**Hand-over after the visit to a door and hardware distributor**

They supply timber doors to schools, offices and clinics and want their own overhead door closer: a body screwed to the pull side of the door, with an arm to the frame above. They expect 50,000 a year. It is a mid-priced trade product.

- One closer for doors 850 to 1,400 mm wide, EN 1154 sizes 2 to 6, with its power set on site: 13 to 18 N·m over the last 4° at the bottom, 54 N·m at the top.
- The same article for left- and right-hand doors, opening to 180°.
- Set to shut from 90° in 6 s at 20 °C, it may take no more than 25 s at -15 °C and no less than 3 s at 40 °C.
- The last 10° has its own speed setting. A delay for wheelchairs holds down to 80° at least. A door flung open is cushioned from 80° at the latest.
- People will force the door shut. Nothing may break.
- 500,000 cycles.
- Body no longer than 330 mm and no more than 60 mm off the door; an arm may stand out further. Whole closer 2.5 kg at most, ready to fit.
- The frame is flush with the door and its face is 40 mm high. Hinge pins stand 6 mm proud. The reach from door to frame fixing varies by 100 mm between sites.
- Fixing is by 5 mm countersunk wood screws.

We have casting, presswork, machining, gear cutting, heat treatment, moulding, extrusion, welding and finishing, in house or at regular suppliers, and the usual catalogue parts.

**Design reasoning**

**What the door asks of the closer**

1. **Three load cases.** At the latch the closer must give 54 N·m. Wide open at full power, the springs are at their tightest. A door forced shut puts the most pressure in the oil. I take 85% efficiency, still to be tested.

**Getting 54 N·m out of a small barrel**

2. **A folding arm, not a slide arm.** With the spindle 215 mm from the hinge, a slide arm must be over 200 mm long to reach its rail at 90°. Its leverage at the latch is then (215 + 210)/210 = 2.0, which gives about 25 N·m. A 290 mm main arm and a 313 mm forearm give 3.8. The shoe has three pivot holes 11.5 mm apart, and the one nearest the hinge gives 4.3.

3. **Rack and pinion.** The pinion has 11 teeth of module 1.5, so its pitch radius is 8.25 mm. The teeth are shifted by 0.5 module to avoid undercutting. Opening to 180° turns the spindle 236°, a stroke of 8.25 × 4.12 = 34 mm. The forearm lengthens by only 44 mm, so a 100 mm range of reach also shortens it by 56. There 180° takes up to 248° of spindle, and the piston's window allows 238°; before release the piston must be redrawn for the wider swing, with its ports.

4. **Two nested springs.** The outer has 5.6 mm wire and is 31 mm outside; the inner has 3.5 mm wire and is 19 mm outside. Together they give 60 N/mm. One spring of 6.4 mm wire at that rate needs about 19 active coils, some 130 mm solid with its ends, and only 96 mm is left at 180° and full power. The two are wound in opposite hands and ordered as chrome-silicon spring steel, peened and preset.

5. **Power set by a screw.** A 5 mm key turns a left-hand M8 screw, which moves a collar 21.5 mm. The shut-door force goes from 520 to 1,800 N. At the latch that is 520 × 0.00825 × 3.8 × 0.85 = 14 N·m, up to 48 N·m. The nearest shoe hole gives 54 N·m. At the shortest reach that hole's leverage falls to 3.6, and it gives only 1,800 × 0.00825 × 3.6 × 0.85 = 45 N·m.

**Four speeds from one piston**

6. **Ports in the bore wall, uncovered by the piston.** Four needle valves share one 32 mm bore.
   - *Delay:* from wide open to about 65°, oil passes both the closing and the delay needle.
   - *Sweep:* below that, the closing needle governs alone.
   - *Latch:* over the last 13° the sweep port lies behind the piston's ring and becomes the latch needle's outlet, so the latch can be set faster or slower than the sweep.
   - *Backcheck:* opening past about 71°, the spring-side head covers the free port and oil must pass the backcheck needle.

7. **Fine needles.** A cone of 4° a side in a 2.5 mm seat, 0.3 mm open, leaves a gap of 0.3 × tan 4° = 0.02 mm. A lip staked over each needle stops it two turns out.

8. **Relief valves in both piston heads.** They open at about 6.3 MPa when the door is forced shut and 2.3 MPa when it is flung open.

**One closer for both hands**

9. **A spindle with a square at each end.** The body is turned over for the other hand. The free port is doubled, so one always lies at the crown of the spring room and lets air out first. The lower square's seat is 3 mm nearer the bore's axis; the forearm's riveted tilts take that up.

**Body and arms under abuse**

10. **A die-cast aluminium body (A380).** A plain tube of this bore and length with 4 mm of wall is 119 cm³: 0.32 kg in aluminium, 0.86 kg in iron. Iron would take the closer past 2.5 kg. The barrel is thinnest under pressure behind the end plug's thread, 2 mm, where the hoop stress is 6.3 × 17/2 = 54 MPa.

11. **A forged main arm (C45).** Forcing the door shut at the lowest power gives (6.3 × 804 − 520) N × 8.25 mm = 37.5 N·m. The forearm passes 56 mm from the spindle with the nearest shoe hole at the longest reach, so it carries 670 N, 39 mm above the middle of the arm's root. The 21 × 6 mm section there sees about 300 MPa, and 300/0.85 = 350 MPa with friction, against a yield of some 340 MPa. That is a miss, so the relief pressure must come down before release. Flinging the door open puts up to (3,828 + 2.3 × 804) N × 8.25 mm/0.85 = 55 N·m on the spindle, but with the forearm well away from it and a lower force.

12. **A telescopic forearm.** A flat bar slides in a folded sleeve. An M6 screw through a 128 mm slot pinches the sleeve's wall against the bar and leaves 122 mm of adjustment. Both are zinc-flaked, which also protects the track inside.

13. **A shallow shoe.** The folded channel is 15.2 mm high, and 23 mm with the pin's head and screw, so it fits the 40 mm frame face.

**Making it at 50,000 a year**

- *Body:* die-cast, machined, honed, sealed with resin, leak-tested and painted. Its back is cored out for even walls. Eleven drillings are each shut by a driven 4 mm ball.
- *Piston (C45):* turned, milled, rack broached, hardened and ground to 31.97 mm.
- *Pinion (16MnCr5):* turned, hobbed, case-hardened and ground. Its journals lie below the tooth roots so the hob runs out.
- *Cap and plugs (6061-T6), needles and relief seats (brass):* turned from bar. The threaded ones have a relief for the tool and a standard seal groove.
- *Power screw, elbow stud, shoe pin:* cold-headed, with modest heads.
- *Sleeve, shoe, knuckles (DC01):* progressive dies, one thickness each.
- *Collar (S355) and forearm bar (S235):* stamped and tapped; the bar's neck is twisted upright.
- *Main arm:* drop-forged with 7° draft, then drilled and its star hole broached.
- *Pivot bushes:* moulded in acetal.
- *Bought:* needle bearings, thrust washers, balls, strainers, O-rings, PTFE piston ring, clip, screws, washers and rivets.

**Putting it together**

1. Drive the balls into the body; fit the lower seal, bearing and thrust washer.
2. Fit the ring and valves to the piston, slide it in and screw in the end plug.
3. With the piston against that plug, drop the pinion in to its timing dot. Add the thrust washer and the cap.
4. Screw in the needles and stake them.
5. Fill with oil, insert the springs, and screw in the adjuster plug with its screw and collar. Test.
6. Rivet the stud to the main arm and fit the arm to the spindle. Rivet the knuckles, with their bushes, to sleeve and bar.
7. On site, screw on the shoe, pin the bar in one of its holes, and slide on the sleeve with its clamp screw. Screw on the body, set the forearm's length and join the elbow.

**Check against the brief**

| Target | Verdict |
|---|---|
| Size 2, 13 to 18 N·m | Met in the shoe's middle hole at the drawn reach: 14 N·m at 0°, about 17 at 4°. The screw must add power at the shortest reach, where the lowest setting gives 12, or if the efficiency proves lower |
| Size 6, 54 N·m | Missed in the shoe's middle hole (48); just reached in the nearest at the drawn reach, with no margin; missed at the shortest reach (45) |
| Both hands | Met |
| 180° | Met at the drawn reach, with about 1° of spindle to spare in the shoe's farthest hole; missed at the shortest reach |
| Closing time, hot and cold | To be tested; estimated 4 s and 19 s |
| Own setting for last 10° | Met: 13° |
| Delay to 80° | Met: ends between 70° and 61° |
| Cushioning from 80° | Met: 71° |
| Forced shut | Missed as drawn: relieved at 6.3 MPa, but the arm sees 350 MPa with friction, past its yield; a lower relief pressure is to be worked out, then tested |
| 500,000 cycles | Missed by both springs at 180° and full power; else to be tested |
| 330 mm, 60 mm | Met as drawn: 300 and 51.5 mm; both open until the larger springs and bore are worked out |
| 2.5 kg | Met as drawn: 2.0 kg and 0.1 kg of oil; to be worked out again with the larger springs and bore |
| 40 mm frame face | Met: 23 mm |
| 100 mm reach | Met: 122 mm |
| 5 mm wood screws | Met: four in the body, two in the shoe |
| Mid price | Not costed; pieces and tooling are to be priced before release |

**Trade-offs I accept**

- The springs are the weak point. The outer one reaches 8 × 2,716 × 25.4/(π × 5.6³) = 1,000 MPa at 180° and full power, and has no fatigue margin at that setting: the coils' curvature makes it 1.33 × 1,000 = 1,330 MPa, more than such wire stands 500,000 times. The inner one fares no better, at 1.34 × 8 × 1,112 × 15.5/(π × 3.5³) = 1,370 MPa. The outer is then under 7 mm from solid, less than is usually advised. Before release the springs need thicker wire and more coils, sized for 248° of spindle and for 54/(0.00825 × 3.6 × 0.85) = 2,150 N with the door shut, which size 6 takes at the shortest reach, and so a longer, heavier body and a wider bore, with lower relief pressures to spare the arm. Length alone won't do: the 30 mm left takes four more coils and the longer collar travel that their 47 N/mm calls for, and the outer spring still sees 1,330 × (1,800 + 47 × 34)/3,828 = 1,180 MPa, which is too much. First samples need a test of set and life. The model has none of the changes due before release: it still has the 5.6 and 3.5 mm springs, the 32 mm bore, the shorter body, the 6.3 MPa relief valves and the piston with its 238° window and present ports.
- The long gallery from the end face has about 2 mm of wall, less after casting and drilling errors, and is drilled through metal that freezes last. The body relies on resin sealing and the leak test there. The closing valve's mouth has only 1 mm of wall at its foot. Both places stay open: they need wider ribs, and the first castings must be cut open there to look for pores.
- The needles don't compensate for temperature, so closing slows in the cold.

design.py (build123d, millimetres) builds the pieces and their assembly, and ends with product, the parts list, where each made piece names the folder of its shop programs. Its other words: bodies: what moves as one, the first standing still; joins: how the copies of a body hold; joints: a tree, each at 0 in the pose drawn; flexible: thin and springy; stops: copies that meet at the end of a range; couples: gears, screws, belts and cables; springs: their two ends; order: each copy with the way it comes from, and how far; show: about six seconds of the product at work; stands: false if it is held, hung or bolted down; mounted: what a wall, door or bench holds; set: formed after fitting; hosted: borne by the machine named in part_of; part_of: the larger machine; yearly: how many are made in a year; spec: the ratings, loads, sizes and flows of such a product; tolerances: datums, sizes and fits that matter, by piece. Part 1 of 2:

FILE: design.py
from math import acos, atan2, cos, degrees, hypot, pi, radians, sin, sqrt, tan

from build123d import *


UP = (Align.CENTER, Align.CENTER, Align.MIN)
DOWN = (Align.CENTER, Align.CENTER, Align.MAX)

# Body: x = 0 on the spindle, y = 0 on the door, z = 0 on the bore
LEFT, RIGHT = -75, 189
BORE_Y, SPINDLE_Y = -31.5, -23
BARREL_R, BACK_HALF, STEP = 20, 22, 2
DRAFT = 1
PAD_L, PAD_H = 10, 1
FOOT_L, FOOT_HALF, FOOT_EDGE, FOOT_CROWN, FOOT_R = 18, 16.5, 6, 9.5, 0.8
FOOT_HOLES = [(x, z) for x in (LEFT - 9.5, RIGHT + 9.5) for z in (8.5, -8.5)]
FOOT_SINK_D, FOOT_SINK_Y, SCREW_HOLE, SCREW_HEAD, SCREW_L = 11.5, -6, 5.5, 9.2, 35  # for DIN 7997 wood screws 5x35
BOSS_D, BOSS_TOP, LOWER_BOSS_D, BOSS_BOTTOM = 35, 27, 33, -29.5
SEAL_BOSS_D, SEAL_BOSS_Z, BOSS_DRAFT = 24, -32.8, 10  # holds the lower seal
FLATS, FLAT_Z = [(-38, 22), (45, 61)], BACK_HALF - 0.6
WALL, END_WALL, BORE_WALL, POCKET_DRAFT = 4, 4.5, 3, 2
BORE_D, BORE_END, BORE_LEAD_ANGLE = 32, 56, 15  # a cone at each end of the bore leads in the piston's ring and the outer spring
PLUG_THREAD, FINE_PITCH, PLUG_L = 34, 1.5, 10  # M34x1.5
END_PITCH = 1  # M34x1 at the pressure end: the piston's ring passes clear of its crests, and oil round the piston to the latch port
PLUG_FLANGE_D, PLUG_FLANGE_L, PLUG_LAND_D = 37, 1.2, 35.1
PLUG_GLAND_D, PLUG_GROOVE_D, PLUG_GROOVE = 35.2, 32, (2.2, 4.9)  # gland for O-ring 32x2
PLUG_TAPPED = PLUG_L + 1.5 * FINE_PITCH
PLUG_DRILLED = PLUG_TAPPED + 2.5
CAP_THREAD, CAP_PITCH, CAP_TAPPED, CAP_DRILLED = 25, 1, 10.9, 12.5  # M25x1
PILOT_D, PILOT_L, CAP_GLAND_D, CAP_GLAND_L = 26, 4, 30, 1.15  # the pilot centres the cap; face gland for O-ring 26x1.5
SHAFT_D, BEARING_D, BEARING_L, BEARING_Z = 14, 20, 12, 17.5  # drawn-cup needle bearings HK1412
BEARING_SEAT_D, BEARING_PLAY = BEARING_D - 0.03, 0.03
GEAR_ROOM_D, WASHER_D, WASHER_T = 22.5, 22, 1  # hardened washers take the spindle's end thrust
SEAL_D, SEAL_L, LIP_D = 16.4, 2, 14.5  # gland for O-ring 14x1.5
LEAD_IN, LEAD_ANGLE = 0.45, 30  # where an O-ring enters its bore

# Valves. Their heights count from the bore's axis on top, and from VALVE_PAD below it at the bottom
VALVE_Y, MOUTH_D = -11.5, 8.5
VALVE_FACE = FLAT_Z - (VALVE_Y - SPINDLE_Y) * tan(radians(DRAFT))
DELAY_X, BACKCHECK_X = -27, 53
LATCH_X, VALVE_PAD, VALVE_PAD_D = -61.5, 4, 13
VALVES = {"delay": (DELAY_X, 1), "backcheck": (BACKCHECK_X, 1),  # x, and top or bottom face
          "closing": (DELAY_X, -1), "latch": (LATCH_X, -1)}
VALVE_PLANES = [Plane((x, VALVE_Y, min(0, side * VALVE_PAD)), x_dir=(1, 0, 0), z_dir=(0, 0, side)) for x, side in VALVES.values()]
MOUTH_Z, NEEDLE_THREAD, NEEDLE_PITCH, TAPPED_Z, SEAT_Z, SEAT_D, SEAT_END = 13, 6, 0.75, 6, 4.5, 2.5, -1  # a shut needle's head is 1.5 off the mouth's floor
SEAT_DRILL, REAMED_Z = SEAT_D - 0.2, 0  # the seats are reamed
NEEDLE_TOP, NEEDLE_HEAD_L = 18.5, 3.7
NEEDLE_OPEN, NEEDLE_TAPER = 0.3, 4  # so far open, the door shuts from 90 degrees in about 6 seconds at 20 C, 19 at -15 C and 4 at 40 C
NEEDLE_LIFT, STAKE_D, STAKE_BORE, STAKE_T = 1.5, 9.8, 7.2, 0.5  # a ring punch stakes a lip over each needle, which stops it two turns out

# Oil ways
# Closing, the piston's ring passes the delay port at 65 degrees and the sweep port at 15:
#   over 65   sweep port, closing needle, delay needle, pinion's room; the piston's front land covers the delay port
#   65 to 15  sweep port, closing needle, delay port
#   under 15  latch port, latch needle, and out by the sweep port, which now lies behind the ring
# Opening, the spring room empties through a port at its crown, air first, until the piston covers it at 70 degrees
BALL_D, BALL_GRIP, BALL_SEAT_L = 4, 0.05, 4.5  # a ball driven into its reamed mouth shuts each drilling
BALL_SEAT_D = BALL_D - BALL_GRIP
PORT_D, GALLERY_Z, SWEEP_X, FREE_X, RISER_Y, CROWN_Z, RETURN_Z = 1.5, 7, -40.5, 36, -11.3, 14.3, -9.5
SWEEP_Z = -GALLERY_Z - VALVE_PAD
# Each slanting drilling leaves 5 mm round its drill for the chuck, right up to its mouth
END_MOUTH = Vector(LEFT, -14.5, -13.4)  # on the end face, clear of the foot and the plug
SLANT, SLANT_OFFSET, RETURN_D = 12, 2.2, 3.2  # of the backcheck valve's outlet and the return, which cross valve and riser off centre
LOW_RIB_Y, RIB_Y, MID_RIB_Y, TALL_RIB_Y, RIB, SEAT_RIB = -7.7, -4.5, -3, -1.5, 3.5, 4.5  # the ribs' tops, and their half widths round a drilling and round a ball
END_RIB, MOUTH_RIB = 4, 6.5  # leave a wall of 2 or more round the end gallery, and between the latch valve's mouth and the slot beside that gallery
FLARE, FLARE_END = 1.5, DELAY_X - 5  # the pocket's side slants with the end gallery, and keeps that slot wide enough for the die


def drilling(through, way, d, before, after, seat=BALL_SEAT_L):
    """Its mouth, drill, depth and the depth of its ball's seat; way is a vector, or a heading from +x."""
    way = way if isinstance(way, Vector) else Vector(1, 0).rotate(Axis.Z, way)
    return Plane(through, z_dir=-way).offset(before), d, before + after, seat


PORTS = [drilling((LATCH_X, RIB_Y, 0), -90, PORT_D, 0, 13),
         drilling((SWEEP_X, RIB_Y, SWEEP_Z), -90, PORT_D, 0, 17.5),
         drilling((DELAY_X, RIB_Y, 0), -90, PORT_D, 0, 13),
         drilling((BACKCHECK_X, RIB_Y, 1.5), -90, 2, 0, 13),
         *[drilling((FREE_X, RIB_Y, side * CROWN_Z), -90, 3, 0, 25.5) for side in (1, -1)]]  # one at the crown for either hand of door
GALLERIES = [drilling(END_MOUTH, Vector(DELAY_X, VALVE_Y, SWEEP_Z) - END_MOUTH, 3.85, 1, 45.5, 9.5),  # joins the latch valve, the sweep port and the closing valve
             drilling((DELAY_X, VALVE_Y + 2.5, GALLERY_Z), -21, 2.5, 10, 21),  # from the delay valve to the pinion's room
             drilling((BACKCHECK_X, VALVE_Y + SLANT_OFFSET, GALLERY_Z), 180 + SLANT, 2.5, 10.5, 18),  # from the backcheck valve to the riser
             drilling((FREE_X, RISER_Y + SLANT_OFFSET, RETURN_Z), 180 + SLANT, RETURN_D, 7.5, 30),  # from the riser to the pinion's room, under its air
             drilling((FREE_X, RISER_Y, -CROWN_Z), Vector(0, 0, 1), RETURN_D, 8, 2 * CROWN_Z, 5)]  # the riser joins the two crown ports
# Ribs in the back that carry them: from x, to x, from z, to z, the y of the top, and the slanting drilling that starts on its end
RIBS = [*[(x - half, x + half, *sorted((25 * side, -past * side)), RIB_Y, None)
          for (x, side), half, past in zip(VALVES.values(), (6, 6, 5, 5), (SEAT_RIB, 2.5, SEAT_RIB, SEAT_RIB))],
        (LEFT, LATCH_X, -25, END_MOUTH.Z + SEAT_RIB, END_MOUTH.Y + SEAT_RIB, None), (LATCH_X, LATCH_X + MOUTH_RIB, -25, SWEEP_Z, RIB_Y, None),
        (SWEEP_X - 4, SWEEP_X + 4, SWEEP_Z - 4, SWEEP_Z + 4, RIB_Y, None), (LEFT, DELAY_X, -25, SWEEP_Z, -17, None),
        (DELAY_X - 17, DELAY_X - 2, GALLERY_Z - SEAT_RIB, GALLERY_Z + SEAT_RIB, TALL_RIB_Y, GALLERIES[1]), (DELAY_X, -5, GALLERY_Z - RIB, GALLERY_Z + RIB, -6.5, None),
        (BACKCHECK_X + 3, BACKCHECK_X + 15, GALLERY_Z - SEAT_RIB, GALLERY_Z + SEAT_RIB, MID_RIB_Y, GALLERIES[2]), (FREE_X, BACKCHECK_X, GALLERY_Z - 3, GALLERY_Z + 3, -7, None),
        (FREE_X + 3, FREE_X + 13, RETURN_Z - SEAT_RIB, RETURN_Z + SEAT_RIB, MID_RIB_Y, GALLERIES[3]),
        *[(x, FREE_X + 5, RETURN_Z - RIB, RETURN_Z + RIB, y, None) for x, y in ((5, LOW_RIB_Y), (FREE_X - 11, RIB_Y))],
        (FREE_X - RIB, FREE_X + RIB, -25, 25, LOW_RIB_Y, None),
        *[(FREE_X - 4.2, FREE_X + 4.2, *sorted((25 * side, (CROWN_Z - SEAT_RIB) * side)), RIB_Y, None) for side in (1, -1)]]

# Rack and pinion
MODULE, TEETH, SHIFT, BACKLASH, PRESSURE = 1.5, 11, 0.5, 0.15, 20
PITCH_R = MODULE * TEETH / 2
TIP_R, GEAR_HALF = 10.1, 16.2
DOT_R, DOT_D, DOT_L = 4.1, 1, 0.5  # a dot on the upper square lies over the tooth that times the mesh
SQUARE, SQUARE_PLAY, SQUARE_L, SPINDLE_ENDS = 10, 0.1, 7, (43.5, -40.5)  # 10 mm spindle square, tapped M6
SQUARE_D, SPINDLE_CONE = 13.2, 20  # the squares' corners pass through the seals, and a cone leads these onto the journals
SPINDLE_TAPPED, SPINDLE_DRILLED, SPINDLE_SINK = 10.5, 12.5, 6.6
PISTON_D, NOSE_D, PISTON_CHAMFER = 31.97, 30, 0.5
PISTON_ENDS, SPRING_LAND, WINDOW = (-62.8, 22), 17.5, (-44.6, 13)
RING_X, RING_GROOVE_D, RING_T = (-48.3, -46.1), 27.1, 1  # ISO 7425-1 groove for a PTFE glide ring on O-ring 27x1.8
RING_BACK_D, RING_BACK_X = 31.4, WINDOW[0] + 1  # behind the ring the ports are open at once
NOTCH_W, NOTCH_Y, NOTCH_Z = 4, 10.3, SWEEP_Z - 0.7  # keeps the sweep port open to the pressure room
RACK_Y = SPINDLE_Y - PITCH_R - SHIFT * MODULE - BORE_Y
RACK_GAPS = [k * pi * MODULE for k in range(-8, 3)]

# Each head has a check valve that fills its room from under the air, and a relief valve that limits its pressure
CHECKS = [(PISTON_ENDS[0], 1, 8, 0), (PISTON_ENDS[1], -1, 4, 0)]  # face, way in, y, z
RELIEFS = [(PISTON_ENDS[0], 1, 3.5, 8.5), (PISTON_ENDS[1], -1, -6, 0)]
CHECK_BALL_D, STRAINER_D, STRAINER_L, CHECK_CAGE_D, CHECK_DEPTH, CHECK_BORE = 5, 8, 1.5, 6.5, 5.7, 3.5
RELIEF_SEAT_D, RELIEF_SEAT_L, RELIEF_BORE, RELIEF_CAGE_D, RELIEF_DEPTH, VENT_D = 6, 3, 2, 4.5, 12.85, 2.5
VENT_X = WINDOW[1] - 2.5  # the spring head's relief valve lies behind the rack, and vents across into the window
VALVE_HOLES = [*[(valve, [(STRAINER_D, STRAINER_L), (CHECK_CAGE_D, CHECK_DEPTH)]) for valve in CHECKS],
               *[(valve, [(RELIEF_SEAT_D, RELIEF_SEAT_L), (RELIEF_CAGE_D, RELIEF_DEPTH)]) for valve in RELIEFS]]
PASSAGES = [*[((face, y, z), (way, 0, 0), d, abs(WINDOW[way < 0] - face) + 0.5)  # mouth, way in, drill, depth
              for (face, way, y, z), d in zip((*CHECKS, RELIEFS[0]), (CHECK_BORE, CHECK_BORE, VENT_D))],
            ((VENT_X, RACK_Y + MODULE, 0), (0, -1, 0), VENT_D, RACK_Y + MODULE - RELIEFS[1][2])]

# Springs and power adjuster
STEM_D, STEM_L, STEM_GLAND_D, STEM_GLAND_L, THRUST_D, THRUST_L = 10, 9.5, 13.2, 2.7, 18, 4.5
RECESS_D, RECESS_L = THRUST_D + 0.5, 4  # the screw's flange stands out of this recess in the plug, and stops the collar
UNDERCUT_D, UNDERCUT_L = 6.3, 2  # takes the thread's run-out away, so that the collar reaches the flange
CLIP_GROOVE_D, CLIP_T, CLIP_Z = 8, 1, PLUG_L - RECESS_L + 0.3  # E-clip DIN 6799 8
POWER_THREAD, POWER_PITCH, POWER_KEY, KEY_PLAY = 8, 1.25, 5, 0.06
COLLAR_D, COLLAR_T, POWER_SET, POWER_TRAVEL = 32, 5, 3, 21.5  # from the screw's flange, size 2, to the screw's riveted end, size 5 (6 in the shoe's nearest hole at the drawn reach)
STOP_D, STOP_L, STOP_Z = 10, 2, -THRUST_L - COLLAR_T - POWER_TRAVEL
GUIDE_D, GUIDE_Z, LUG_PLAY = 8, 13.2, 0.15  # two grooves in the spring room guide the collar's lugs, and run on past the stop
GUIDE_L = PLUG_L - RECESS_L - STOP_Z + 1.5
COLLAR_X = RIGHT - PLUG_L + RECESS_L - THRUST_L - POWER_SET - COLLAR_T

# Arms
CAP_D, CAP_H, CAP_SEAT_D, CAP_LAND = 33, 8.5, 32, 0.8
HUB_D, HUB_H, ARM_SCREW_HEAD = 29, 8, (14, 2)
HUB_Z = SPINDLE_ENDS[0] - SQUARE_L
ARM_L, ARM_ANGLE, ARM_T, ARM_W, ARM_TIP_W = 290, -91.7, 6, 21, 17.5
KNEE_X, CRANK_H, CRANK_ANGLE, KNEE_R, FORGE_DRAFT = 18.6, 27, 45, 9, 7
PIVOT_D, PIVOT_L, PIVOT_TAPPED, PIVOT_DRILLED = 8.85, 12.2, 9, 11
STUD_FLANGE_D, STUD_FLANGE_H = 16.5, 3
STUD_TAIL_D, STUD_HEAD_D, STUD_HEAD_H = 7, 10.5, 2
EYE_D, KNUCKLE_T, KNUCKLE_H, EAR_GAP, EAR_BEND_R, RIVET_X, RIVET_D = 15.5, 2, 11, 4.5, 2, 15.5, 4
RIVET_HOLE = RIVET_D + 0.1
LINER_BORE, LINER_GRIP, LINER_FLANGE_D, LINER_FLANGE_T = 9, 0.1, 14, 0.8
SLEEVE_ENDS, SLEEVE_W, SLEEVE_H, SLEEVE_T, SLEEVE_R = (11, 187), 20.2, 8.1, 1.5, 1.5
SLOT_ENDS, SLOT_W, EAR_SLOT_END, EAR_SLOT_W = (38, 166), 6.5, 22.5, 2.5
SEAM_Y, SEAM_GAP, DOVETAILS, DOVETAIL_L, DOVETAIL_H = -2.3, 0.15, (30.5, 177.5), 7.5, 2
BAR_W, BAR_T, BAR_END, CLAMP_X, SHOULDER_X = 14.8, 4.5, -198, -179, -25
NECK_W, TWIST, TONGUE_END = 10, (-23, -7), 5
SHOE_X, SHOE_L, SHOE_DEPTH, SHOE_T, SHOE_R, SHOE_NOSE = 81, 57, 21.5, 1.5, 1, 28
SHOE_HOLE_Y, SHOE_PITCH, SHOE_SCREW_X, SHOE_SINK = -13, 11.5, 20.7, 7
KEY_D, KEY_FLAT = 8, 3.3
PIN_HEAD_D, PIN_HEAD_H = 12, 1.8
SHOE_H = PIVOT_L + 2 * SHOE_T
HINGE = (-215, -6)  # the door's hinge: a leverage of 3.8 at the latch, 4.3 in the shoe's nearest hole

ARM_TOP = HUB_Z + CRANK_H + ARM_T
PIVOT_Z = ARM_TOP + STUD_FLANGE_H + PIVOT_L / 2
FOREARM_Z = PIVOT_Z + LINER_FLANGE_T / 2
ELBOW = (ARM_L * cos(radians(ARM_ANGLE)), SPINDLE_Y + ARM_L * sin(radians(ARM_ANGLE)))
FOREARM_L = hypot(SHOE_X - ELBOW[0], SHOE_HOLE_Y - ELBOW[1])
FOREARM_ANGLE = degrees(atan2(SHOE_HOLE_Y - ELBOW[1], SHOE_X - ELBOW[0]))
PISTON_X = PITCH_R * radians(ARM_ANGLE + 90)
SPRING_L = COLLAR_X - PISTON_ENDS[1] - PISTON_X
RELIEF_BALL = RELIEF_SEAT_L + sqrt(BALL_D**2 - RELIEF_BORE**2) / 2
# wire, outside, active coils, free length, fitted length
# With the door shut they give 520 to 1800 N; at full power and 180 degrees they stay clear of solid
OUTER_SPRING = (5.6, 31, 14, 160, SPRING_L)
INNER_SPRING = (3.5, 19, 23.5, 161.5, SPRING_L)
SPRING_BAND = 0.25  # plus or minus on their outside diameters; at its largest and pressed solid, the outer one clears the bore by 0.5
RELIEF_SPRING = (0.6, 4, 4, 9.2, 6.85)  # opens at 63 bar when the door is forced shut
BACKCHECK_SPRING = (0.5, 4, 6, 10, 6.95)  # opens at 23 bar when the door is flung open

# The knuckle's strap leaves the eye on a tangent and bends back into the ears
NECK_Y = EAR_GAP / 2 + KNUCKLE_T + EAR_BEND_R
NECK_X = sqrt((EYE_D / 2 + EAR_BEND_R) ** 2 + KNUCKLE_T**2 - NECK_Y**2)
NECK_ANGLE = 90 - degrees(atan2(NECK_Y, NECK_X) + atan2(KNUCKLE_T, EYE_D / 2 + EAR_BEND_R))
EAR_END = RIVET_X + KNUCKLE_H / 2


def drilled(d, depth):
    """A hole along -z from the current locations, ending in a 118 degree point."""
    point = d / 2 / tan(radians(59))
    with BuildPart(mode=Mode.PRIVATE) as hole:
        with BuildSketch(Plane.XZ):
            Polygon((0, 0), (0, -depth - point), (d / 2, -depth), (d / 2, 0), align=None)
        revolve()
    return hole.part

def body_blank():
    """The die casting before its bores are cored."""
    slope = tan(radians(DRAFT))
    with BuildPart() as body:
        with BuildSketch(Plane.YZ.offset(LEFT - FOOT_L)):
            with BuildLine():
                crown = (BORE_Y - BARREL_R * sin(radians(DRAFT)), BARREL_R * cos(radians(DRAFT)))
                step = (SPINDLE_Y - STEP, crown[1] + (SPINDLE_Y - STEP - crown[0]) * slope)
                upper = [(0, BACK_HALF + SPINDLE_Y * slope), (SPINDLE_Y, BACK_HALF), step, crown]
                lower = [(y, -z) for y, z in upper]
                Polyline(*lower[::-1], *upper)
                ThreePointArc(crown, (BORE_Y - BARREL_R, 0), lower[-1])
            make_face()
        extrude(amount=RIGHT - LEFT + 2 * FOOT_L)
        with BuildSketch():  # drafted end faces
            back = -BORE_Y * slope
            Polygon((LEFT - back, 0), (LEFT + back, 2 * BORE_Y), (RIGHT - back, 2 * BORE_Y), (RIGHT + back, 0), align=None)
        extrude(amount=BOSS_TOP, both=True, mode=Mode.INTERSECT)
        for x0, x1 in FLATS:  # shallow flats round the valves
            with BuildSketch(Plane.YZ.offset(x0)):
                Polygon((0, FLAT_Z + SPINDLE_Y * slope), (0, BOSS_TOP), (SPINDLE_Y - STEP, BOSS_TOP), (SPINDLE_Y - STEP, FLAT_Z), (SPINDLE_Y, FLAT_Z), align=None)
                mirror(about=Plane.XZ)
            extrude(amount=x1 - x0, dir=(1, 0, 0), mode=Mode.SUBTRACT)
        with Locations((0, SPINDLE_Y, 0)):
            Cylinder(BOSS_D / 2, BOSS_TOP, align=UP)
            Cylinder(LOWER_BOSS_D / 2, -BOSS_BOTTOM, align=DOWN)
        with BuildSketch(Plane((0, SPINDLE_Y, BOSS_BOTTOM), z_dir=(0, 0, -1))):
            Circle(SEAL_BOSS_D / 2)
        extrude(amount=BOSS_BOTTOM - SEAL_BOSS_Z, taper=BOSS_DRAFT)
        for plane in VALVE_PLANES[2:]:  # pads for the lower valves
            with BuildSketch(plane.offset(VALVE_FACE)):
                Circle(VALVE_PAD_D / 2)
            extrude(amount=-VALVE_PAD - 1, taper=-BOSS_DRAFT)
        with BuildSketch(Plane.XZ):  # the back stands clear of the door between two pads
            with Locations(((LEFT + RIGHT) / 2, 0)):
                Rectangle(RIGHT - LEFT - 2 * PAD_L, 3 * BACK_HALF)
        extrude(amount=PAD_H, taper=45, mode=Mode.SUBTRACT)
        for end, way in ((LEFT, -1), (RIGHT, 1)):
            with BuildPart() as foot:
                with BuildSketch(Plane.XZ):
                    with Locations((end + way * (FOOT_L - WALL) / 2, 0)):
                        RectangleRounded(FOOT_L + WALL, 2 * FOOT_HALF, 2 * FOOT_R)
                extrude(amount=FOOT_CROWN + 1, taper=2 * DRAFT)
                with BuildSketch(Plane.YZ.offset(end)):
                    with BuildLine():
                        ThreePointArc((-FOOT_EDGE, FOOT_HALF), (-FOOT_CROWN, 0), (-FOOT_EDGE, -FOOT_HALF))
                        Polyline((-FOOT_EDGE, -FOOT_HALF), (0, -FOOT_HALF - 1), (0, FOOT_HALF + 1), (-FOOT_EDGE, FOOT_HALF))
                    make_face()
                extrude(amount=FOOT_L + 1, both=True, mode=Mode.INTERSECT)
                fillet(foot.faces().sort_by(Axis.Y)[0].edges(), FOOT_R)
        with BuildPart(mode=Mode.PRIVATE) as sink:
            with BuildSketch(Plane.XY):
                throat = SCREW_HOLE / 2 + 0.2
                Polygon((0, 0), (0, -FOOT_CROWN), (FOOT_SINK_D / 2, -FOOT_CROWN), (FOOT_SINK_D / 2 - 0.15, FOOT_SINK_Y - 1),
                        (SCREW_HEAD / 2 + 1, FOOT_SINK_Y - 1), (throat, FOOT_SINK_Y + SCREW_HEAD / 2 - throat), (SCREW_HOLE / 2, 0), align=None)
            revolve(axis=Axis.Y)
        with Locations(*[(x, 0, z) for x, z in FOOT_HOLES]):
            add(sink.part, mode=Mode.SUBTRACT)
        with BuildPart(mode=Mode.SUBTRACT):  # the back is cored out to a wall round the bores and oil ways
            with BuildSketch(Plane.XZ):
                side = BACK_HALF - WALL + 0.25
                with Locations(((LEFT + RIGHT) / 2, 0)):
                    RectangleRounded(RIGHT - LEFT - 2 * END_WALL, 2 * side, 3)
                Polygon((LATCH_X, -side), (LATCH_X, -side - FLARE), (FLARE_END, -side), align=None)
            extrude(amount=-SPINDLE_Y - STEP, taper=POCKET_DRAFT)
            with Locations((0, BORE_Y, 0)):
                Cylinder(BORE_D / 2 + BORE_WALL, 2 * RIGHT, rotation=(0, 90, 0), mode=Mode.SUBTRACT)
            with Locations((0, SPINDLE_Y, 0)):
                Cylinder(CAP_THREAD / 2 + BORE_WALL, 2 * BACK_HALF, mode=Mode.SUBTRACT)
            for x0, x1, z0, z1, y, slanting in RIBS:
                with BuildPart(mode=Mode.SUBTRACT):
                    with BuildSketch(Plane.XZ.offset(-y)):
                        with Locations(((x0 + x1) / 2, (z0 + z1) / 2)):
                            RectangleRounded(x1 - x0, z1 - z0, 2)
                    extrude(amount=y - SPINDLE_Y, taper=-POCKET_DRAFT)
                    if slanting:  # a face square to the drill
                        split(bisect_by=slanting[0], keep=Keep.BOTTOM)
            mouth, flank = GALLERIES[0][0], 2 * END_RIB  # a round-topped rib follows the end gallery from valve to valve
            with BuildSketch(Plane(mouth.origin, x_dir=Vector(0, 1, 0).cross(mouth.z_dir), z_dir=mouth.z_dir).offset(LEFT - LATCH_X)):
                Circle(END_RIB)
                Trapezoid(2 * (END_RIB + flank * tan(radians(POCKET_DRAFT))), flank, 90 - POCKET_DRAFT, align=(Align.CENTER, Align.MAX))
            extrude(amount=LATCH_X - DELAY_X, mode=Mode.SUBTRACT)
    return body.part


def lead_in(d, z, size=LEAD_IN, angle=LEAD_ANGLE):
    """Chamfers a bore whose mouth lies at z from the current locations."""
    with BuildPart(mode=Mode.PRIVATE) as cone:
        with BuildSketch(Plane.XZ):
            depth = size / tan(radians(angle))
            Polygon((0, z - depth), (d / 2, z - depth), (d / 2 + size, z), (d / 2 + size, z + size), (0, z + size), align=None)
        revolve()
    return cone.part


def make_body(staked=True):
    with BuildPart() as body:
        add(body_blank())
        with Locations(Plane((BORE_END, BORE_Y, 0), z_dir=(1, 0, 0))):
            Cylinder(BORE_D / 2, BORE_END - LEFT, align=DOWN, mode=Mode.SUBTRACT)
        for end, way, core, run in ((LEFT, -1, PLUG_THREAD - END_PITCH, PLUG_DRILLED), (RIGHT, 1, PLUG_THREAD - FINE_PITCH, RIGHT - BORE_END)):
            with Locations(Plane((end + way, BORE_Y, 0), z_dir=(way, 0, 0))):
                for d, depth in ((PLUG_FLANGE_D + 0.2, PLUG_FLANGE_L), (PLUG_GLAND_D, PLUG_GROOVE[1]), (PLUG_THREAD, PLUG_TAPPED), (core, run)):
                    Cylinder(d / 2, depth + 1, align=DOWN, mode=Mode.SUBTRACT)
                add(lead_in(PLUG_GLAND_D, -PLUG_FLANGE_L - 1), mode=Mode.SUBTRACT)
                add(lead_in(BORE_D, -run - 1, (core - BORE_D) / 2, BORE_LEAD_ANGLE), mode=Mode.SUBTRACT)
        with Locations(*[Plane((RIGHT, BORE_Y, z), z_dir=(1, 0, 0)) for z in (GUIDE_Z, -GUIDE_Z)]):
            Cylinder(GUIDE_D / 2, GUIDE_L, align=DOWN, mode=Mode.SUBTRACT)
        with Locations((0, SPINDLE_Y, BOSS_TOP)):
            seat = BOSS_TOP + BEARING_Z
            for d, depth in ((CAP_GLAND_D, CAP_GLAND_L), (PILOT_D, PILOT_L), (CAP_THREAD, CAP_TAPPED), (CAP_THREAD - CAP_PITCH, CAP_DRILLED), (GEAR_ROOM_D, seat),
                             (BEARING_SEAT_D, seat + BEARING_L), (SEAL_D, seat + BEARING_L + SEAL_L), (LIP_D, BOSS_TOP - SEAL_BOSS_Z)):
                Cylinder(d / 2, depth, align=DOWN, mode=Mode.SUBTRACT)
        for plane in VALVE_PLANES:
            with Locations(plane.offset(BACK_HALF)):
                for d, z in ((MOUTH_D, MOUTH_Z), (NEEDLE_THREAD, TAPPED_Z), (NEEDLE_THREAD - NEEDLE_PITCH, SEAT_Z), (SEAT_D, REAMED_Z)):
                    Cylinder(d / 2, BACK_HALF - z, align=DOWN, mode=Mode.SUBTRACT)
                add(lead_in(MOUTH_D, VALVE_FACE - BACK_HALF), mode=Mode.SUBTRACT)
                add(drilled(SEAT_DRILL, BACK_HALF - SEAT_END - plane.origin.Z), mode=Mode.SUBTRACT)
        for mouth, d, depth, seat in PORTS + GALLERIES:
            with Locations(mouth):
                add([drilled(BALL_SEAT_D, seat), drilled(d, depth)], mode=Mode.SUBTRACT)
        if staked:
            with Locations(*[plane.offset(NEEDLE_TOP + NEEDLE_LIFT + STAKE_T) for plane in VALVE_PLANES]):
                Cylinder(STAKE_D / 2, STAKE_T, align=DOWN)
                Cylinder(STAKE_BORE / 2, STAKE_T, align=DOWN, mode=Mode.SUBTRACT)
                Cylinder(STAKE_D / 2, 2 * STAKE_T, align=UP, mode=Mode.SUBTRACT)
    return body.part


def rack_window():
    with BuildSketch() as window:
        with Locations((WINDOW[0], RACK_Y + MODULE)):
            RectangleRounded(WINDOW[1] - WINDOW[0], PISTON_D / 2 + 1, 0.8, align=(Align.MIN, Align.MIN))
        with Locations(*[(x, RACK_Y + MODULE) for x in RACK_GAPS]):
            mouth = pi * MODULE / 2 + 2 * MODULE * tan(radians(PRESSURE))
            Trapezoid(mouth, 2.25 * MODULE, 90 - PRESSURE, rotation=180, align=(Align.CENTER, Align.MIN))
        fillet(window.vertices().group_by(Axis.Y)[0], MODULE / 3)
    return window.sketch


def make_piston():
    """Two ground heads joined by a rack, with a ring groove in the pressure head"""
    with BuildPart() as piston:
        with BuildSketch():
            (front, back), nose, land, groove, behind = PISTON_ENDS, NOSE_D / 2, PISTON_D / 2, RING_GROOVE_D / 2, RING_BACK_D / 2
            Polygon((front, 0), (back, 0), (back, nose), (SPRING_LAND + land - nose, nose), (SPRING_LAND, land), (RING_BACK_X, land), (RING_BACK_X, behind),
                    (RING_X[1], behind), (RING_X[1], groove), (RING_X[0], groove), (RING_X[0], land), (front + PISTON_CHAMFER, land),
                    (front, land - PISTON_CHAMFER), align=None)
        revolve(axis=Axis.X)
        extrude(rack_window(), PISTON_D, both=True, mode=Mode.SUBTRACT)
        with BuildSketch(Plane.XZ.offset(-NOTCH_Y)):
            with Locations(((front + RING_X[0]) / 2, NOTCH_Z)):
                SlotCenterToCenter(RING_X[0] - front, NOTCH_W)
        extrude(amount=-land, mode=Mode.SUBTRACT)
        for (face, way, y, z), steps in VALVE_HOLES:
            with Locations(Plane((face, y, z), z_dir=(-way, 0, 0))):
                for d, depth in steps:
                    add(drilled(d, depth), mode=Mode.SUBTRACT)
        for mouth, way, d, depth in PASSAGES:
            with Locations(Plane(mouth, z_dir=-Vector(way))):
                add(drilled(d, depth), mode=Mode.SUBTRACT)
    return piston.part


def flank(r):
    """The point at radius r on the upper flank of the tooth that lies along +x."""
    pressure = radians(PRESSURE)
    roll = acos(min(1, PITCH_R * cos(pressure) / r))
    thickness = MODULE * (pi / 2 + 2 * SHIFT * tan(pressure)) - BACKLASH
    half = thickness / 2 / PITCH_R + tan(pressure) - pressure - tan(roll) + roll
    return r * cos(half), r * sin(half)


def make_pinion():
    """The spindle, with a square at each end for either hand of door"""
    root = PITCH_R - (1.25 - SHIFT) * MODULE
    with BuildPart() as pinion:
        with BuildSketch(mode=Mode.PRIVATE) as tooth:
            with BuildLine():
                base = PITCH_R * cos(radians(PRESSURE))
                side = Spline(*[flank(base + (TIP_R - base) * k / 4) for k in range(5)])
                foot = Vector(root, 0).rotate(Axis.Z, 180 / TEETH - 2)
                ThreePointArc(side @ 0, Vector(root + 0.2, 0).rotate(Axis.Z, 180 / TEETH - 4.7), foot)
                Line(foot, (0, 0))
                RadiusArc(side @ 1, (TIP_R, 0), TIP_R)
                mirror(about=Plane.XZ)
            make_face()
        with BuildSketch():
            Circle(root)
            with PolarLocations(0, TEETH):
                add(tooth.sketch)
        extrude(amount=GEAR_HALF, both=True)
        for z, way in zip(SPINDLE_ENDS, (1, -1)):
            end = Plane((0, 0, z), x_dir=(1, 0, 0), z_dir=(0, 0, way))
            with BuildSketch(Plane.XZ):
                tip, journal = SQUARE_D / 2, SHAFT_D / 2
                cone = SQUARE_L + (journal - tip) / tan(radians(SPINDLE_CONE))
                Polygon(*[(r, z - way * depth) for r, depth in [
                    (0, 0), (tip - 0.6, 0), (tip, 0.6), (tip, SQUARE_L), (journal, cone), (journal, abs(z)), (0, abs(z))]], align=None)
            revolve()
            with BuildSketch(end):
                Circle(SHAFT_D)
                Rectangle(SQUARE - SQUARE_PLAY, SQUARE - SQUARE_PLAY, mode=Mode.SUBTRACT)
            extrude(amount=-SQUARE_L, mode=Mode.SUBTRACT)
            with Locations(end):
                CounterSinkHole(3, SPINDLE_SINK / 2, SPINDLE_TAPPED, 90)
                add(drilled(5, SPINDLE_DRILLED), mode=Mode.SUBTRACT)
        with Locations((DOT_R, 0, SPINDLE_ENDS[0])):
            add(drilled(DOT_D, DOT_L), mode=Mode.SUBTRACT)
    return pinion.part


CAP_NOSE = BEARING_Z - BOSS_TOP
CAP_PILOT_D, CAP_NECK_D, CAP_NECK = PILOT_D - 0.03, 23.6, (3.5, 5)
CAP_SPANNER = (12.5, 3, 4)  # radius, drill, depth
PLUG_SPANNER = (12, 4, 4)


def make_cap():
    with BuildPart() as cap:
        with BuildSketch(Plane.XZ):
            seat, neck, thread, pilot = (d / 2 for d in (BEARING_SEAT_D, CAP_NECK_D, CAP_THREAD, CAP_PILOT_D))
            gland = CAP_NOSE + BEARING_L
            Polygon((seat + 0.3, CAP_NOSE), (neck, CAP_NOSE), (thread, CAP_NOSE + thread - neck), (thread, -CAP_NECK[1]), (neck, -CAP_NECK[1]), (neck, -CAP_NECK[0]),
                    (pilot - 0.3, -CAP_NECK[0]), (pilot, 0.3 - CAP_NECK[0]), (pilot, 0), (CAP_SEAT_D / 2, 0), (CAP_SEAT_D / 2, CAP_LAND), (CAP_D / 2, CAP_LAND),
                    (CAP_D / 2, CAP_H - 0.5), (CAP_D / 2 - 0.5, CAP_H), (LIP_D / 2, CAP_H), (LIP_D / 2, gland + SEAL_L), (SEAL_D / 2, gland + SEAL_L),
                    (SEAL_D / 2, gland), (seat, gland), (seat, CAP_NOSE + 0.3), align=None)
        revolve()
        with Locations((0, 0, CAP_H)), PolarLocations(CAP_SPANNER[0], 2):
            add(drilled(*CAP_SPANNER[1:]), mode=Mode.SUBTRACT)
    return cap.part


def make_end_plug():
    """Sits flush in the barrel"""
    with BuildPart() as plug:
        with BuildSketch(Plane.XZ):
            groove, thread, land, flange = (d / 2 for d in (PLUG_GROOVE_D, PLUG_THREAD, PLUG_LAND_D, PLUG_FLANGE_D))
            Polygon(*[(r, -z) for r, z in [
                (0, PLUG_L), (groove, PLUG_L), (thread, PLUG_L - 1), (thread, PLUG_GROOVE[1]), (groove, PLUG_GROOVE[1]), (groove, PLUG_GROOVE[0]),
                (land, PLUG_GROOVE[0]), (land, PLUG_FLANGE_L), (flange, PLUG_FLANGE_L), (flange, 0.3), (flange - 0.3, 0), (0, 0)]], align=None)
        revolve()
        with PolarLocations(PLUG_SPANNER[0], 2):
            add(drilled(*PLUG_SPANNER[1:]), mode=Mode.SUBTRACT)
    return plug.part


def make_adjuster_plug():
    """The end plug, with a hole, a recess for the screw's flange and a gland for O-ring 10x2"""
    with BuildPart() as plug:
        add(make_end_plug())
        with Locations(Plane((0, 0, -PLUG_L), z_dir=(0, 0, -1))):
            CounterBoreHole(STEM_D / 2 + 0.1, STEM_GLAND_D / 2, RECESS_L + STEM_GLAND_L)
            Hole(RECESS_D / 2, RECESS_L)
            add(lead_in(STEM_GLAND_D, -RECESS_L), mode=Mode.SUBTRACT)
    return plug.part


def make_power_screw(riveted=True):
    """Takes a 5 mm hexagon key; its left-hand thread adds power when turned clockwise, until the collar meets the riveted end"""
    with BuildPart() as screw:
        Cylinder(STEM_D / 2, STEM_L, align=UP)
        chamfer(screw.edges().sort_by(Axis.Z)[-1], 0.7)
        Cylinder(THRUST_D / 2, THRUST_L, align=DOWN)
        Cylinder(POWER_THREAD / 2, -STOP_Z, align=DOWN)
        with Locations((0, 0, STOP_Z)):
            if riveted:
                Cylinder(STOP_D / 2, STOP_L, align=DOWN)
            else:
                Cylinder(POWER_THREAD / 2, STOP_L * (STOP_D / POWER_THREAD) ** 2, align=DOWN)
                chamfer(screw.edges().sort_by(Axis.Z)[0], 0.7)
        with BuildSketch(Plane.XY.offset(STEM_L)):
            RegularPolygon((POWER_KEY + KEY_PLAY) / 2, 6, major_radius=False)
        extrude(amount=-POWER_KEY, mode=Mode.SUBTRACT)
        with BuildSketch(Plane.XY.offset(CLIP_Z)):
            Circle(STEM_D)
            Circle(CLIP_GROOVE_D / 2, mode=Mode.SUBTRACT)
        extrude(amount=CLIP_T + 0.05, mode=Mode.SUBTRACT)
        with BuildSketch(Plane.XY.offset(-THRUST_L)):
            Circle(STEM_D)
            Circle(UNDERCUT_D / 2, mode=Mode.SUBTRACT)
        extrude(amount=-UNDERCUT_L, mode=Mode.SUBTRACT)
    return screw.part


def make_collar():
    """Two lugs keep it from turning with the power screw"""
    with BuildPart() as collar:
        with BuildSketch():
            Circle(COLLAR_D / 2)
            SlotCenterToCenter(2 * GUIDE_Z, GUIDE_D - 2 * LUG_PLAY, rotation=90)
        extrude(amount=COLLAR_T)
        Hole(POWER_THREAD / 2)
    return collar.part


def make_spring(wire, outer, coils, free, fitted):
    with BuildPart() as spring:
        Cylinder(outer / 2, fitted, align=UP)
        Hole(outer / 2 - wire)
    return spring.part


def make_relief_seat():
    """Pressed into the piston"""
    with BuildPart() as seat:
        Cylinder(RELIEF_SEAT_D / 2 + 0.02, RELIEF_SEAT_L, align=DOWN)
        chamfer(seat.edges().sort_by(Axis.Z)[0], 0.3)
        Hole(RELIEF_BORE / 2)
    return seat.part


NEEDLE_HEAD_D, NEEDLE_GROOVE_D, NEEDLE_GROOVE = 8.3, 6.1, (0.9, 2.9)  # groove for O-ring 6x1.5
NEEDLE_NECK_D, NEEDLE_THREAD_Z, NEEDLE_STEM_D, NEEDLE_TIP_D, NEEDLE_KEY = 5, (5.4, 10.4), 2.7, 2.35, 3
NEEDLE_SHUT = NEEDLE_TOP - SEAT_Z - NEEDLE_OPEN

NEEDLE_CONE = [NEEDLE_SHUT + (SEAT_D - d) / 2 / tan(radians(NEEDLE_TAPER)) for d in (NEEDLE_STEM_D, NEEDLE_TIP_D)]


def make_needle():
    with BuildPart() as needle:
        with BuildSketch(Plane.XZ):
            head, groove, neck, thread, stem = (d / 2 for d in (NEEDLE_HEAD_D, NEEDLE_GROOVE_D, NEEDLE_NECK_D, NEEDLE_THREAD, NEEDLE_STEM_D))
            (g0, g1), (t0, t1) = NEEDLE_GROOVE, NEEDLE_THREAD_Z
            Polygon(*[(r, -z) for r, z in [
                (0, 0), (0, NEEDLE_CONE[1]), (NEEDLE_TIP_D / 2, NEEDLE_CONE[1]), (stem, NEEDLE_CONE[0]), (stem, t1), (neck, t1), (thread, t1 - 0.5),
                (thread, t0), (neck, t0), (neck, NEEDLE_HEAD_L), (head, NEEDLE_HEAD_L), (head, g1), (groove, g1), (groove, g0), (head, g0),
                (head, 0.3), (head - 0.3, 0)]], align=None)
        revolve()
        with BuildSketch():
            RegularPolygon((NEEDLE_KEY + KEY_PLAY) / 2, 6, major_radius=False)
        extrude(amount=-NEEDLE_KEY + 0.5, mode=Mode.SUBTRACT)
        add(drilled(NEEDLE_KEY, NEEDLE_KEY), mode=Mode.SUBTRACT)
    return needle.part


CRANK_X = KNEE_X + CRANK_H / tan(radians(CRANK_ANGLE))


def arm_underside():
    """From the hub up the crank to where the bar runs level."""
    with BuildLine(Plane.XZ) as path:
        FilletPolyline((0, 0), (KNEE_X, 0), (CRANK_X, CRANK_H), (CRANK_X + KNEE_R, CRANK_H), radius=[KNEE_R, KNEE_R - ARM_T])
    return path.wire()


def arm_section(width):
    with BuildSketch() as section:
        Trapezoid(width, ARM_T, 90 - FORGE_DRAFT, align=(Align.CENTER, Align.MIN))
        fillet(section.vertices().group_by(Axis.Y)[-1], 1.5)
    return section.sketch


def arm_forging():
    with BuildPart() as arm:
        with BuildSketch():
            Circle(HUB_D / 2)
        extrude(amount=HUB_H, taper=FORGE_DRAFT)
        fillet(arm.edges().sort_by(Axis.Z)[-1], 2)
        sweep(Plane.YZ * arm_section(ARM_W), arm_underside())
        root, tip = (Plane.YZ.offset(x).shift_origin((x, 0, CRANK_H)) * arm_section(w) for x, w in ((CRANK_X + KNEE_R, ARM_W), (ARM_L, ARM_TIP_W)))
        loft([root, tip])
        revolve(split(tip, Plane.XZ, mode=Mode.PRIVATE), Axis((ARM_L, 0, 0), (0, 0, 1)), 180)
    return arm.part


def star():
    """Takes the 10 mm spindle square at every 45 degrees."""
    with BuildSketch() as hole:
        Rectangle(SQUARE, SQUARE)
        Rectangle(SQUARE, SQUARE, rotation=45)
    return hole.sketch


def make_main_arm():
    with BuildPart() as arm:
        add(arm_forging())
        extrude(star(), HUB_H, mode=Mode.SUBTRACT)
        with Locations((ARM_L, 0, CRANK_H)):
            Hole(STUD_TAIL_D / 2 + 0.05)
    return arm.part


def make_stud(riveted=True):
    with BuildPart() as stud:
        Cylinder(STUD_FLANGE_D / 2, STUD_FLANGE_H, align=UP)
        fillet(stud.edges().sort_by(Axis.Z)[-1], 1.2)
        Cylinder(PIVOT_D / 2, STUD_FLANGE_H + PIVOT_L, align=UP)
        chamfer(stud.edges().sort_by(Axis.Z)[-1], 0.4)
        if riveted:
            Cylinder(STUD_TAIL_D / 2, ARM_T, align=DOWN)
            with Locations((0, 0, -ARM_T)):
                Cylinder(STUD_HEAD_D / 2, STUD_HEAD_H, align=DOWN)
        else:
            Cylinder(STUD_TAIL_D / 2, ARM_T + STUD_HEAD_H * (STUD_HEAD_D / STUD_TAIL_D) ** 2, align=DOWN)
        with Locations((0, 0, STUD_FLANGE_H + PIVOT_L)):
            Hole(2.5, PIVOT_TAPPED)
            add(drilled(4.2, PIVOT_DRILLED), mode=Mode.SUBTRACT)
    return stud.part


def make_knuckle():
    with BuildPart() as knuckle:
        with BuildLine() as strap:
            ear = Line((EAR_END, (EAR_GAP + KNUCKLE_T) / 2), (NECK_X, (EAR_GAP + KNUCKLE_T) / 2))
            neck = JernArc(ear @ 1, ear % 1, EAR_BEND_R + KNUCKLE_T / 2, -NECK_ANGLE)
            run = PolarLine(neck @ 1, KNUCKLE_T, direction=neck % 1)
            mirror(about=Plane.XZ)
            JernArc(run @ 1, run % 1, (EYE_D - KNUCKLE_T) / 2, 180 + 2 * NECK_ANGLE)
        with BuildSketch(Plane((EAR_END, (EAR_GAP + KNUCKLE_T) / 2, 0), x_dir=(0, 1, 0), z_dir=(1, 0, 0))):
            Rectangle(KNUCKLE_T, KNUCKLE_H)
        sweep(path=strap.wire())
        with BuildSketch(Plane.XZ):
            with Locations((RIVET_X, 0)):
                Rectangle(KNUCKLE_H, 2 * KNUCKLE_H, align=(Align.MIN, Align.CENTER))
                Circle(KNUCKLE_H / 2, mode=Mode.SUBTRACT)
                Circle(RIVET_HOLE / 2)
        extrude(amount=EYE_D, both=True, mode=Mode.SUBTRACT)
    return knuckle.part


def make_liner():
    """Pressed into the knuckle's eye from below; its flange carries the forearm"""
    with BuildPart() as liner:
        with BuildSketch(Plane.XZ):
            inside, outside, flange, end = LINER_BORE / 2, (EYE_D + LINER_GRIP) / 2 - KNUCKLE_T, LINER_FLANGE_D / 2, KNUCKLE_H / 2
            foot, draft = -end - LINER_FLANGE_T, (KNUCKLE_H + LINER_FLANGE_T) * tan(radians(0.55))
            Polygon((inside, end), (inside + draft, foot + 0.3), (inside + draft + 0.3, foot), (flange, foot), (flange, -end), (outside, -end),
                    (outside, end - 1), (outside - 0.4, end), align=None)
        revolve()
    return liner.part


def make_sleeve():
    with BuildPart() as sleeve:
        with BuildSketch(Plane.YZ.offset(SLEEVE_ENDS[0])):
            RectangleRounded(SLEEVE_W, SLEEVE_H, SLEEVE_R + SLEEVE_T)
            RectangleRounded(SLEEVE_W - 2 * SLEEVE_T, SLEEVE_H - 2 * SLEEVE_T, SLEEVE_R, mode=Mode.SUBTRACT)
        extrude(amount=SLEEVE_ENDS[1] - SLEEVE_ENDS[0])
        with BuildSketch():  # slots for the knuckle's ears; the rivet draws the outer cheeks onto them
            with Locations(*[(0, side * ((EAR_GAP - EAR_SLOT_W) / 2 + KNUCKLE_T)) for side in (1, -1)]):
                SlotOverall(2 * EAR_SLOT_END, EAR_SLOT_W)
        extrude(amount=SLEEVE_H, both=True, mode=Mode.SUBTRACT)
        with BuildSketch():  # the dovetailed seam and the clamp screw's slot
            with BuildLine():
                jog = [(-0.45, 0), (-0.5, DOVETAIL_H), (0.5, DOVETAIL_H), (0.45, 0)]
                seam = Polyline((0, SEAM_Y), *[(x + u * DOVETAIL_L, SEAM_Y + v) for x in DOVETAILS for u, v in jog], (SLEEVE_ENDS[1] + 1, SEAM_Y), mode=Mode.PRIVATE)
                offset(seam, SEAM_GAP / 2)
            make_face()
            with Locations((sum(SLOT_ENDS) / 2, 0)):
                SlotOverall(SLOT_ENDS[1] - SLOT_ENDS[0], SLOT_W)
        extrude(amount=SLEEVE_H, mode=Mode.SUBTRACT)
        with Locations(Plane((RIVET_X, 0, 0), z_dir=(0, 1, 0))):
            Hole(RIVET_HOLE / 2)
    return sleeve.part


def twisted(width, thickness):
    section = Face.make_rect(width, thickness, Plane.YZ.offset(TWIST[0]))
    return Solid.extrude_linear_with_rotation(section, (TWIST[0], 0, 0), (TWIST[1] - TWIST[0], 0, 0), -90)


def make_bar():
    with BuildPart() as bar:
        with BuildSketch() as plan:
            with Locations((BAR_END, 0)):
                Rectangle(SHOULDER_X - BAR_END, BAR_W, align=(Align.MIN, Align.CENTER))
            fillet(plan.vertices(), 1)
            with Locations((SHOULDER_X, 0)):
                Rectangle(TWIST[0] - SHOULDER_X, NECK_W, align=(Align.MIN, Align.CENTER))
            with Locations((CLAMP_X, 0)):
                Circle(3, mode=Mode.SUBTRACT)  # tapped M6
        extrude(amount=BAR_T / 2, both=True)
        with BuildPart():  # the neck twists upright
            add(twisted(NECK_W + 2, BAR_T))
            Cylinder(hypot(NECK_W, BAR_T) / 2 + 0.05, -2 * SHOULDER_X, rotation=(0, 90, 0), mode=Mode.INTERSECT)
            Box(-2 * SHOULDER_X, NECK_W, NECK_W, mode=Mode.INTERSECT)
        with BuildSketch(Plane.XZ) as tongue:
            with Locations((TWIST[1], 0)):
                Rectangle(TONGUE_END - TWIST[1], NECK_W, align=(Align.MIN, Align.CENTER))
            fillet(tongue.vertices().group_by(Axis.X)[-1], 2.5)
            Circle(RIVET_HOLE / 2, mode=Mode.SUBTRACT)
        extrude(amount=BAR_T / 2, both=True)
    return bar.part


def key_hole(play=0):
    """Round, with a flat toward the frame that keeps the shoe pin from turning."""
    with BuildSketch() as hole:
        Circle(KEY_D / 2 - play)
        split(bisect_by=Plane.XZ.offset(play - KEY_FLAT))
    return hole.sketch


def make_shoe():
    holes = [(k * SHOE_PITCH, SHOE_HOLE_Y) for k in (-1, 0, 1)]
    with BuildPart() as shoe:
        with BuildSketch(Plane.YZ):
            RectangleRounded(4 * SHOE_DEPTH, SHOE_H, SHOE_R + SHOE_T, align=(Align.MAX, Align.CENTER))
            with Locations((-SHOE_T, 0)):
                RectangleRounded(3 * SHOE_DEPTH, PIVOT_L, SHOE_R, align=(Align.MAX, Align.CENTER), mode=Mode.SUBTRACT)
        extrude(amount=SHOE_L / 2, both=True)
        with BuildSketch() as ear:
            half = [(SHOE_NOSE / 2, -SHOE_DEPTH), (SHOE_L / 2, -SHOE_R - 2 * SHOE_T), (SHOE_L / 2, 0)]
            Polygon(*half, *[(-x, y) for x, y in half[::-1]], align=None)
            fillet(ear.vertices().group_by(Axis.Y)[0], 2)
        extrude(amount=SHOE_H, both=True, mode=Mode.INTERSECT)
        with BuildSketch():
            with Locations(*holes):
                add(key_hole())
        extrude(amount=SHOE_H, mode=Mode.SUBTRACT)
        with Locations(*holes):
            Cylinder(LINER_BORE / 2, SHOE_H, align=DOWN, mode=Mode.SUBTRACT)
        with Locations(*[Plane((side * SHOE_SCREW_X, -SHOE_T, 0), z_dir=(0, -1, 0)) for side in (1, -1)]):
            CounterSinkHole(SCREW_HOLE / 2, SHOE_SINK / 2, SHOE_T, 90)
    return shoe.part


def make_shoe_pin():
    """Its head lies under the shoe's lower ear; its keyed end is flush with the upper one, and takes the screw's washer"""
    with BuildPart() as pin:
        Cylinder(PIVOT_D / 2, PIVOT_L + SHOE_T, align=DOWN)
        with Locations((0, 0, -PIVOT_L - SHOE_T)):
            Cylinder(PIN_HEAD_D / 2, PIN_HEAD_H, align=DOWN)
        chamfer(pin.edges().sort_by(Axis.Z)[0], 0.4)
        extrude(key_hole(0.1), SHOE_T)
        with Locations((0, 0, SHOE_T)):
            Hole(2.5, PIVOT_TAPPED)
            add(drilled(4.2, PIVOT_DRILLED), mode=Mode.SUBTRACT)
    return pin.part


# Bought parts

def make_ring(bore, outside, height):
    with BuildPart() as ring:
        Cylinder(outside / 2, height, align=UP)
        Hole(bore / 2)
    return ring.part


def make_clip():
    with BuildPart() as clip:
        add(make_ring(CLIP_GROOVE_D, 16, CLIP_T))
        Box(10, 0.82 * CLIP_GROOVE_D, 4 * CLIP_T, align=(Align.MIN, Align.CENTER, Align.CENTER), mode=Mode.SUBTRACT)
    return clip.part


def make_o_ring(bore, cord):
    with BuildPart() as ring:
        Torus((bore + cord) / 2, cord / 2)
    return ring.part


def make_ball(d=BALL_D):
    with BuildPart() as ball:
        Sphere(d / 2)
    return ball.part


def make_strainer():
    with BuildPart() as strainer:
        Cylinder(STRAINER_D / 2 + 0.025, STRAINER_L, align=DOWN)
        with PolarLocations(2.2, 6):
            Hole(0.9)
    return strainer.part


def make_screw(d, length, head, recess, hexagon=0, tip=(0.6, 0.6)):
    """head: its outline (r, z) from the shank up; recess: across a cross recess, or minus a hexagon key's size; tip: its taper in r and z."""
    top = head[-1][1]
    with BuildPart() as screw:
        with BuildSketch(Plane.XZ) as outline:
            Polygon((0, -length), (d / 2 - tip[0], -length), (d / 2, tip[1] - length), *head, (0, top), align=None)
            if top > 0 and recess > 0 and not hexagon:
                fillet(outline.vertices().group_by(Axis.Y)[-1].sort_by(Axis.X)[-1], 0.6 * top)
        revolve()
        if hexagon:
            with BuildSketch():
                RegularPolygon(hexagon / 2, 6, major_radius=False)
            extrude(amount=top - 0.5)
            with Locations((0, 0, top)):  # an indented head
                Hole(0.4 * hexagon, 0.4)
        with BuildSketch(Plane.XY.offset(top)):
            if recess < 0:
                RegularPolygon(-recess / 2, 6, major_radius=False)
            else:
                Rectangle(recess, recess / 4)
                Rectangle(recess / 4, recess)
        extrude(amount=-d / 2.5, taper=0 if recess < 0 else 10, mode=Mode.SUBTRACT)
    return screw.part


def make_rivet(grip, tubular):
    with BuildPart() as rivet:
        Cylinder(RIVET_D / 2, grip, align=DOWN)
        for z, way in ((0, 1), (-grip, -1)):
            with BuildSketch(Plane((0, 0, z), x_dir=(1, 0, 0), z_dir=(0, -way, 0))):
                d, h = (7, 2.4) if not tubular else (7.5, 1) if way > 0 else (5.6, 1)
                Ellipse(d / 2, h)
                Rectangle(d, d, align=(Align.MIN, Align.MIN), mode=Mode.INTERSECT)
            revolve()
        if tubular:
            with Locations((0, 0, -grip)):
                Hole(1.3, 3)
    return rivet.part


AXIS_Z = -SPINDLE_ENDS[1]
CHECK_BALL = CHECK_DEPTH + (CHECK_CAGE_D - CHECK_BORE) / 2 / tan(radians(59)) - sqrt(CHECK_BALL_D**2 - CHECK_BORE**2) / 2
SHOE_SCREW_Y = -SHOE_T - (SCREW_HEAD - SHOE_SINK) / 2
BAR_Z = SLEEVE_H / 2 - SLEEVE_T - BAR_T / 2


def at(x, y, z, way=(0, 0, 1)):
    """A place on the closer, with a piece's z along way."""
    return Plane((x, y, z + AXIS_Z), x_dir=(0, 1, 0) if way[0] else (1, 0, 0), z_dir=way).location


if __name__ == "__main__":
    spindle = at(0, SPINDLE_Y, 0)
    arm = spindle * Rot(0, 0, ARM_ANGLE)
    forearm = at(*ELBOW, FOREARM_Z) * Rot(0, 0, FOREARM_ANGLE)
    tongue = forearm * Pos(FOREARM_L - RIVET_X, 0, BAR_Z)
    shoe = at(SHOE_X, 0, PIVOT_Z + BAR_Z)
    elbow_top, shoe_top = at(*ELBOW, PIVOT_Z + PIVOT_L / 2), shoe * Pos(0, SHOE_HOLE_Y, SHOE_H / 2)
    eyes = [forearm, tongue * Pos(RIVET_X, 0, 0) * Rot(0, 0, 180)]
    ends = [at(LEFT, BORE_Y, 0, (-1, 0, 0)), at(RIGHT, BORE_Y, 0, (1, 0, 0))]
    needles = [at(0, 0, 0) * plane.offset(NEEDLE_TOP).location for plane in VALVE_PLANES]
    checks, reliefs = ([at(PISTON_X + x, BORE_Y + y, z, (-way, 0, 0)) for x, way, y, z in valves] for valves in (CHECKS, RELIEFS))
    spring_seat, screw_seat = at(COLLAR_X, BORE_Y, 0, (-1, 0, 0)), ends[1] * Pos(0, 0, RECESS_L - PLUG_L)
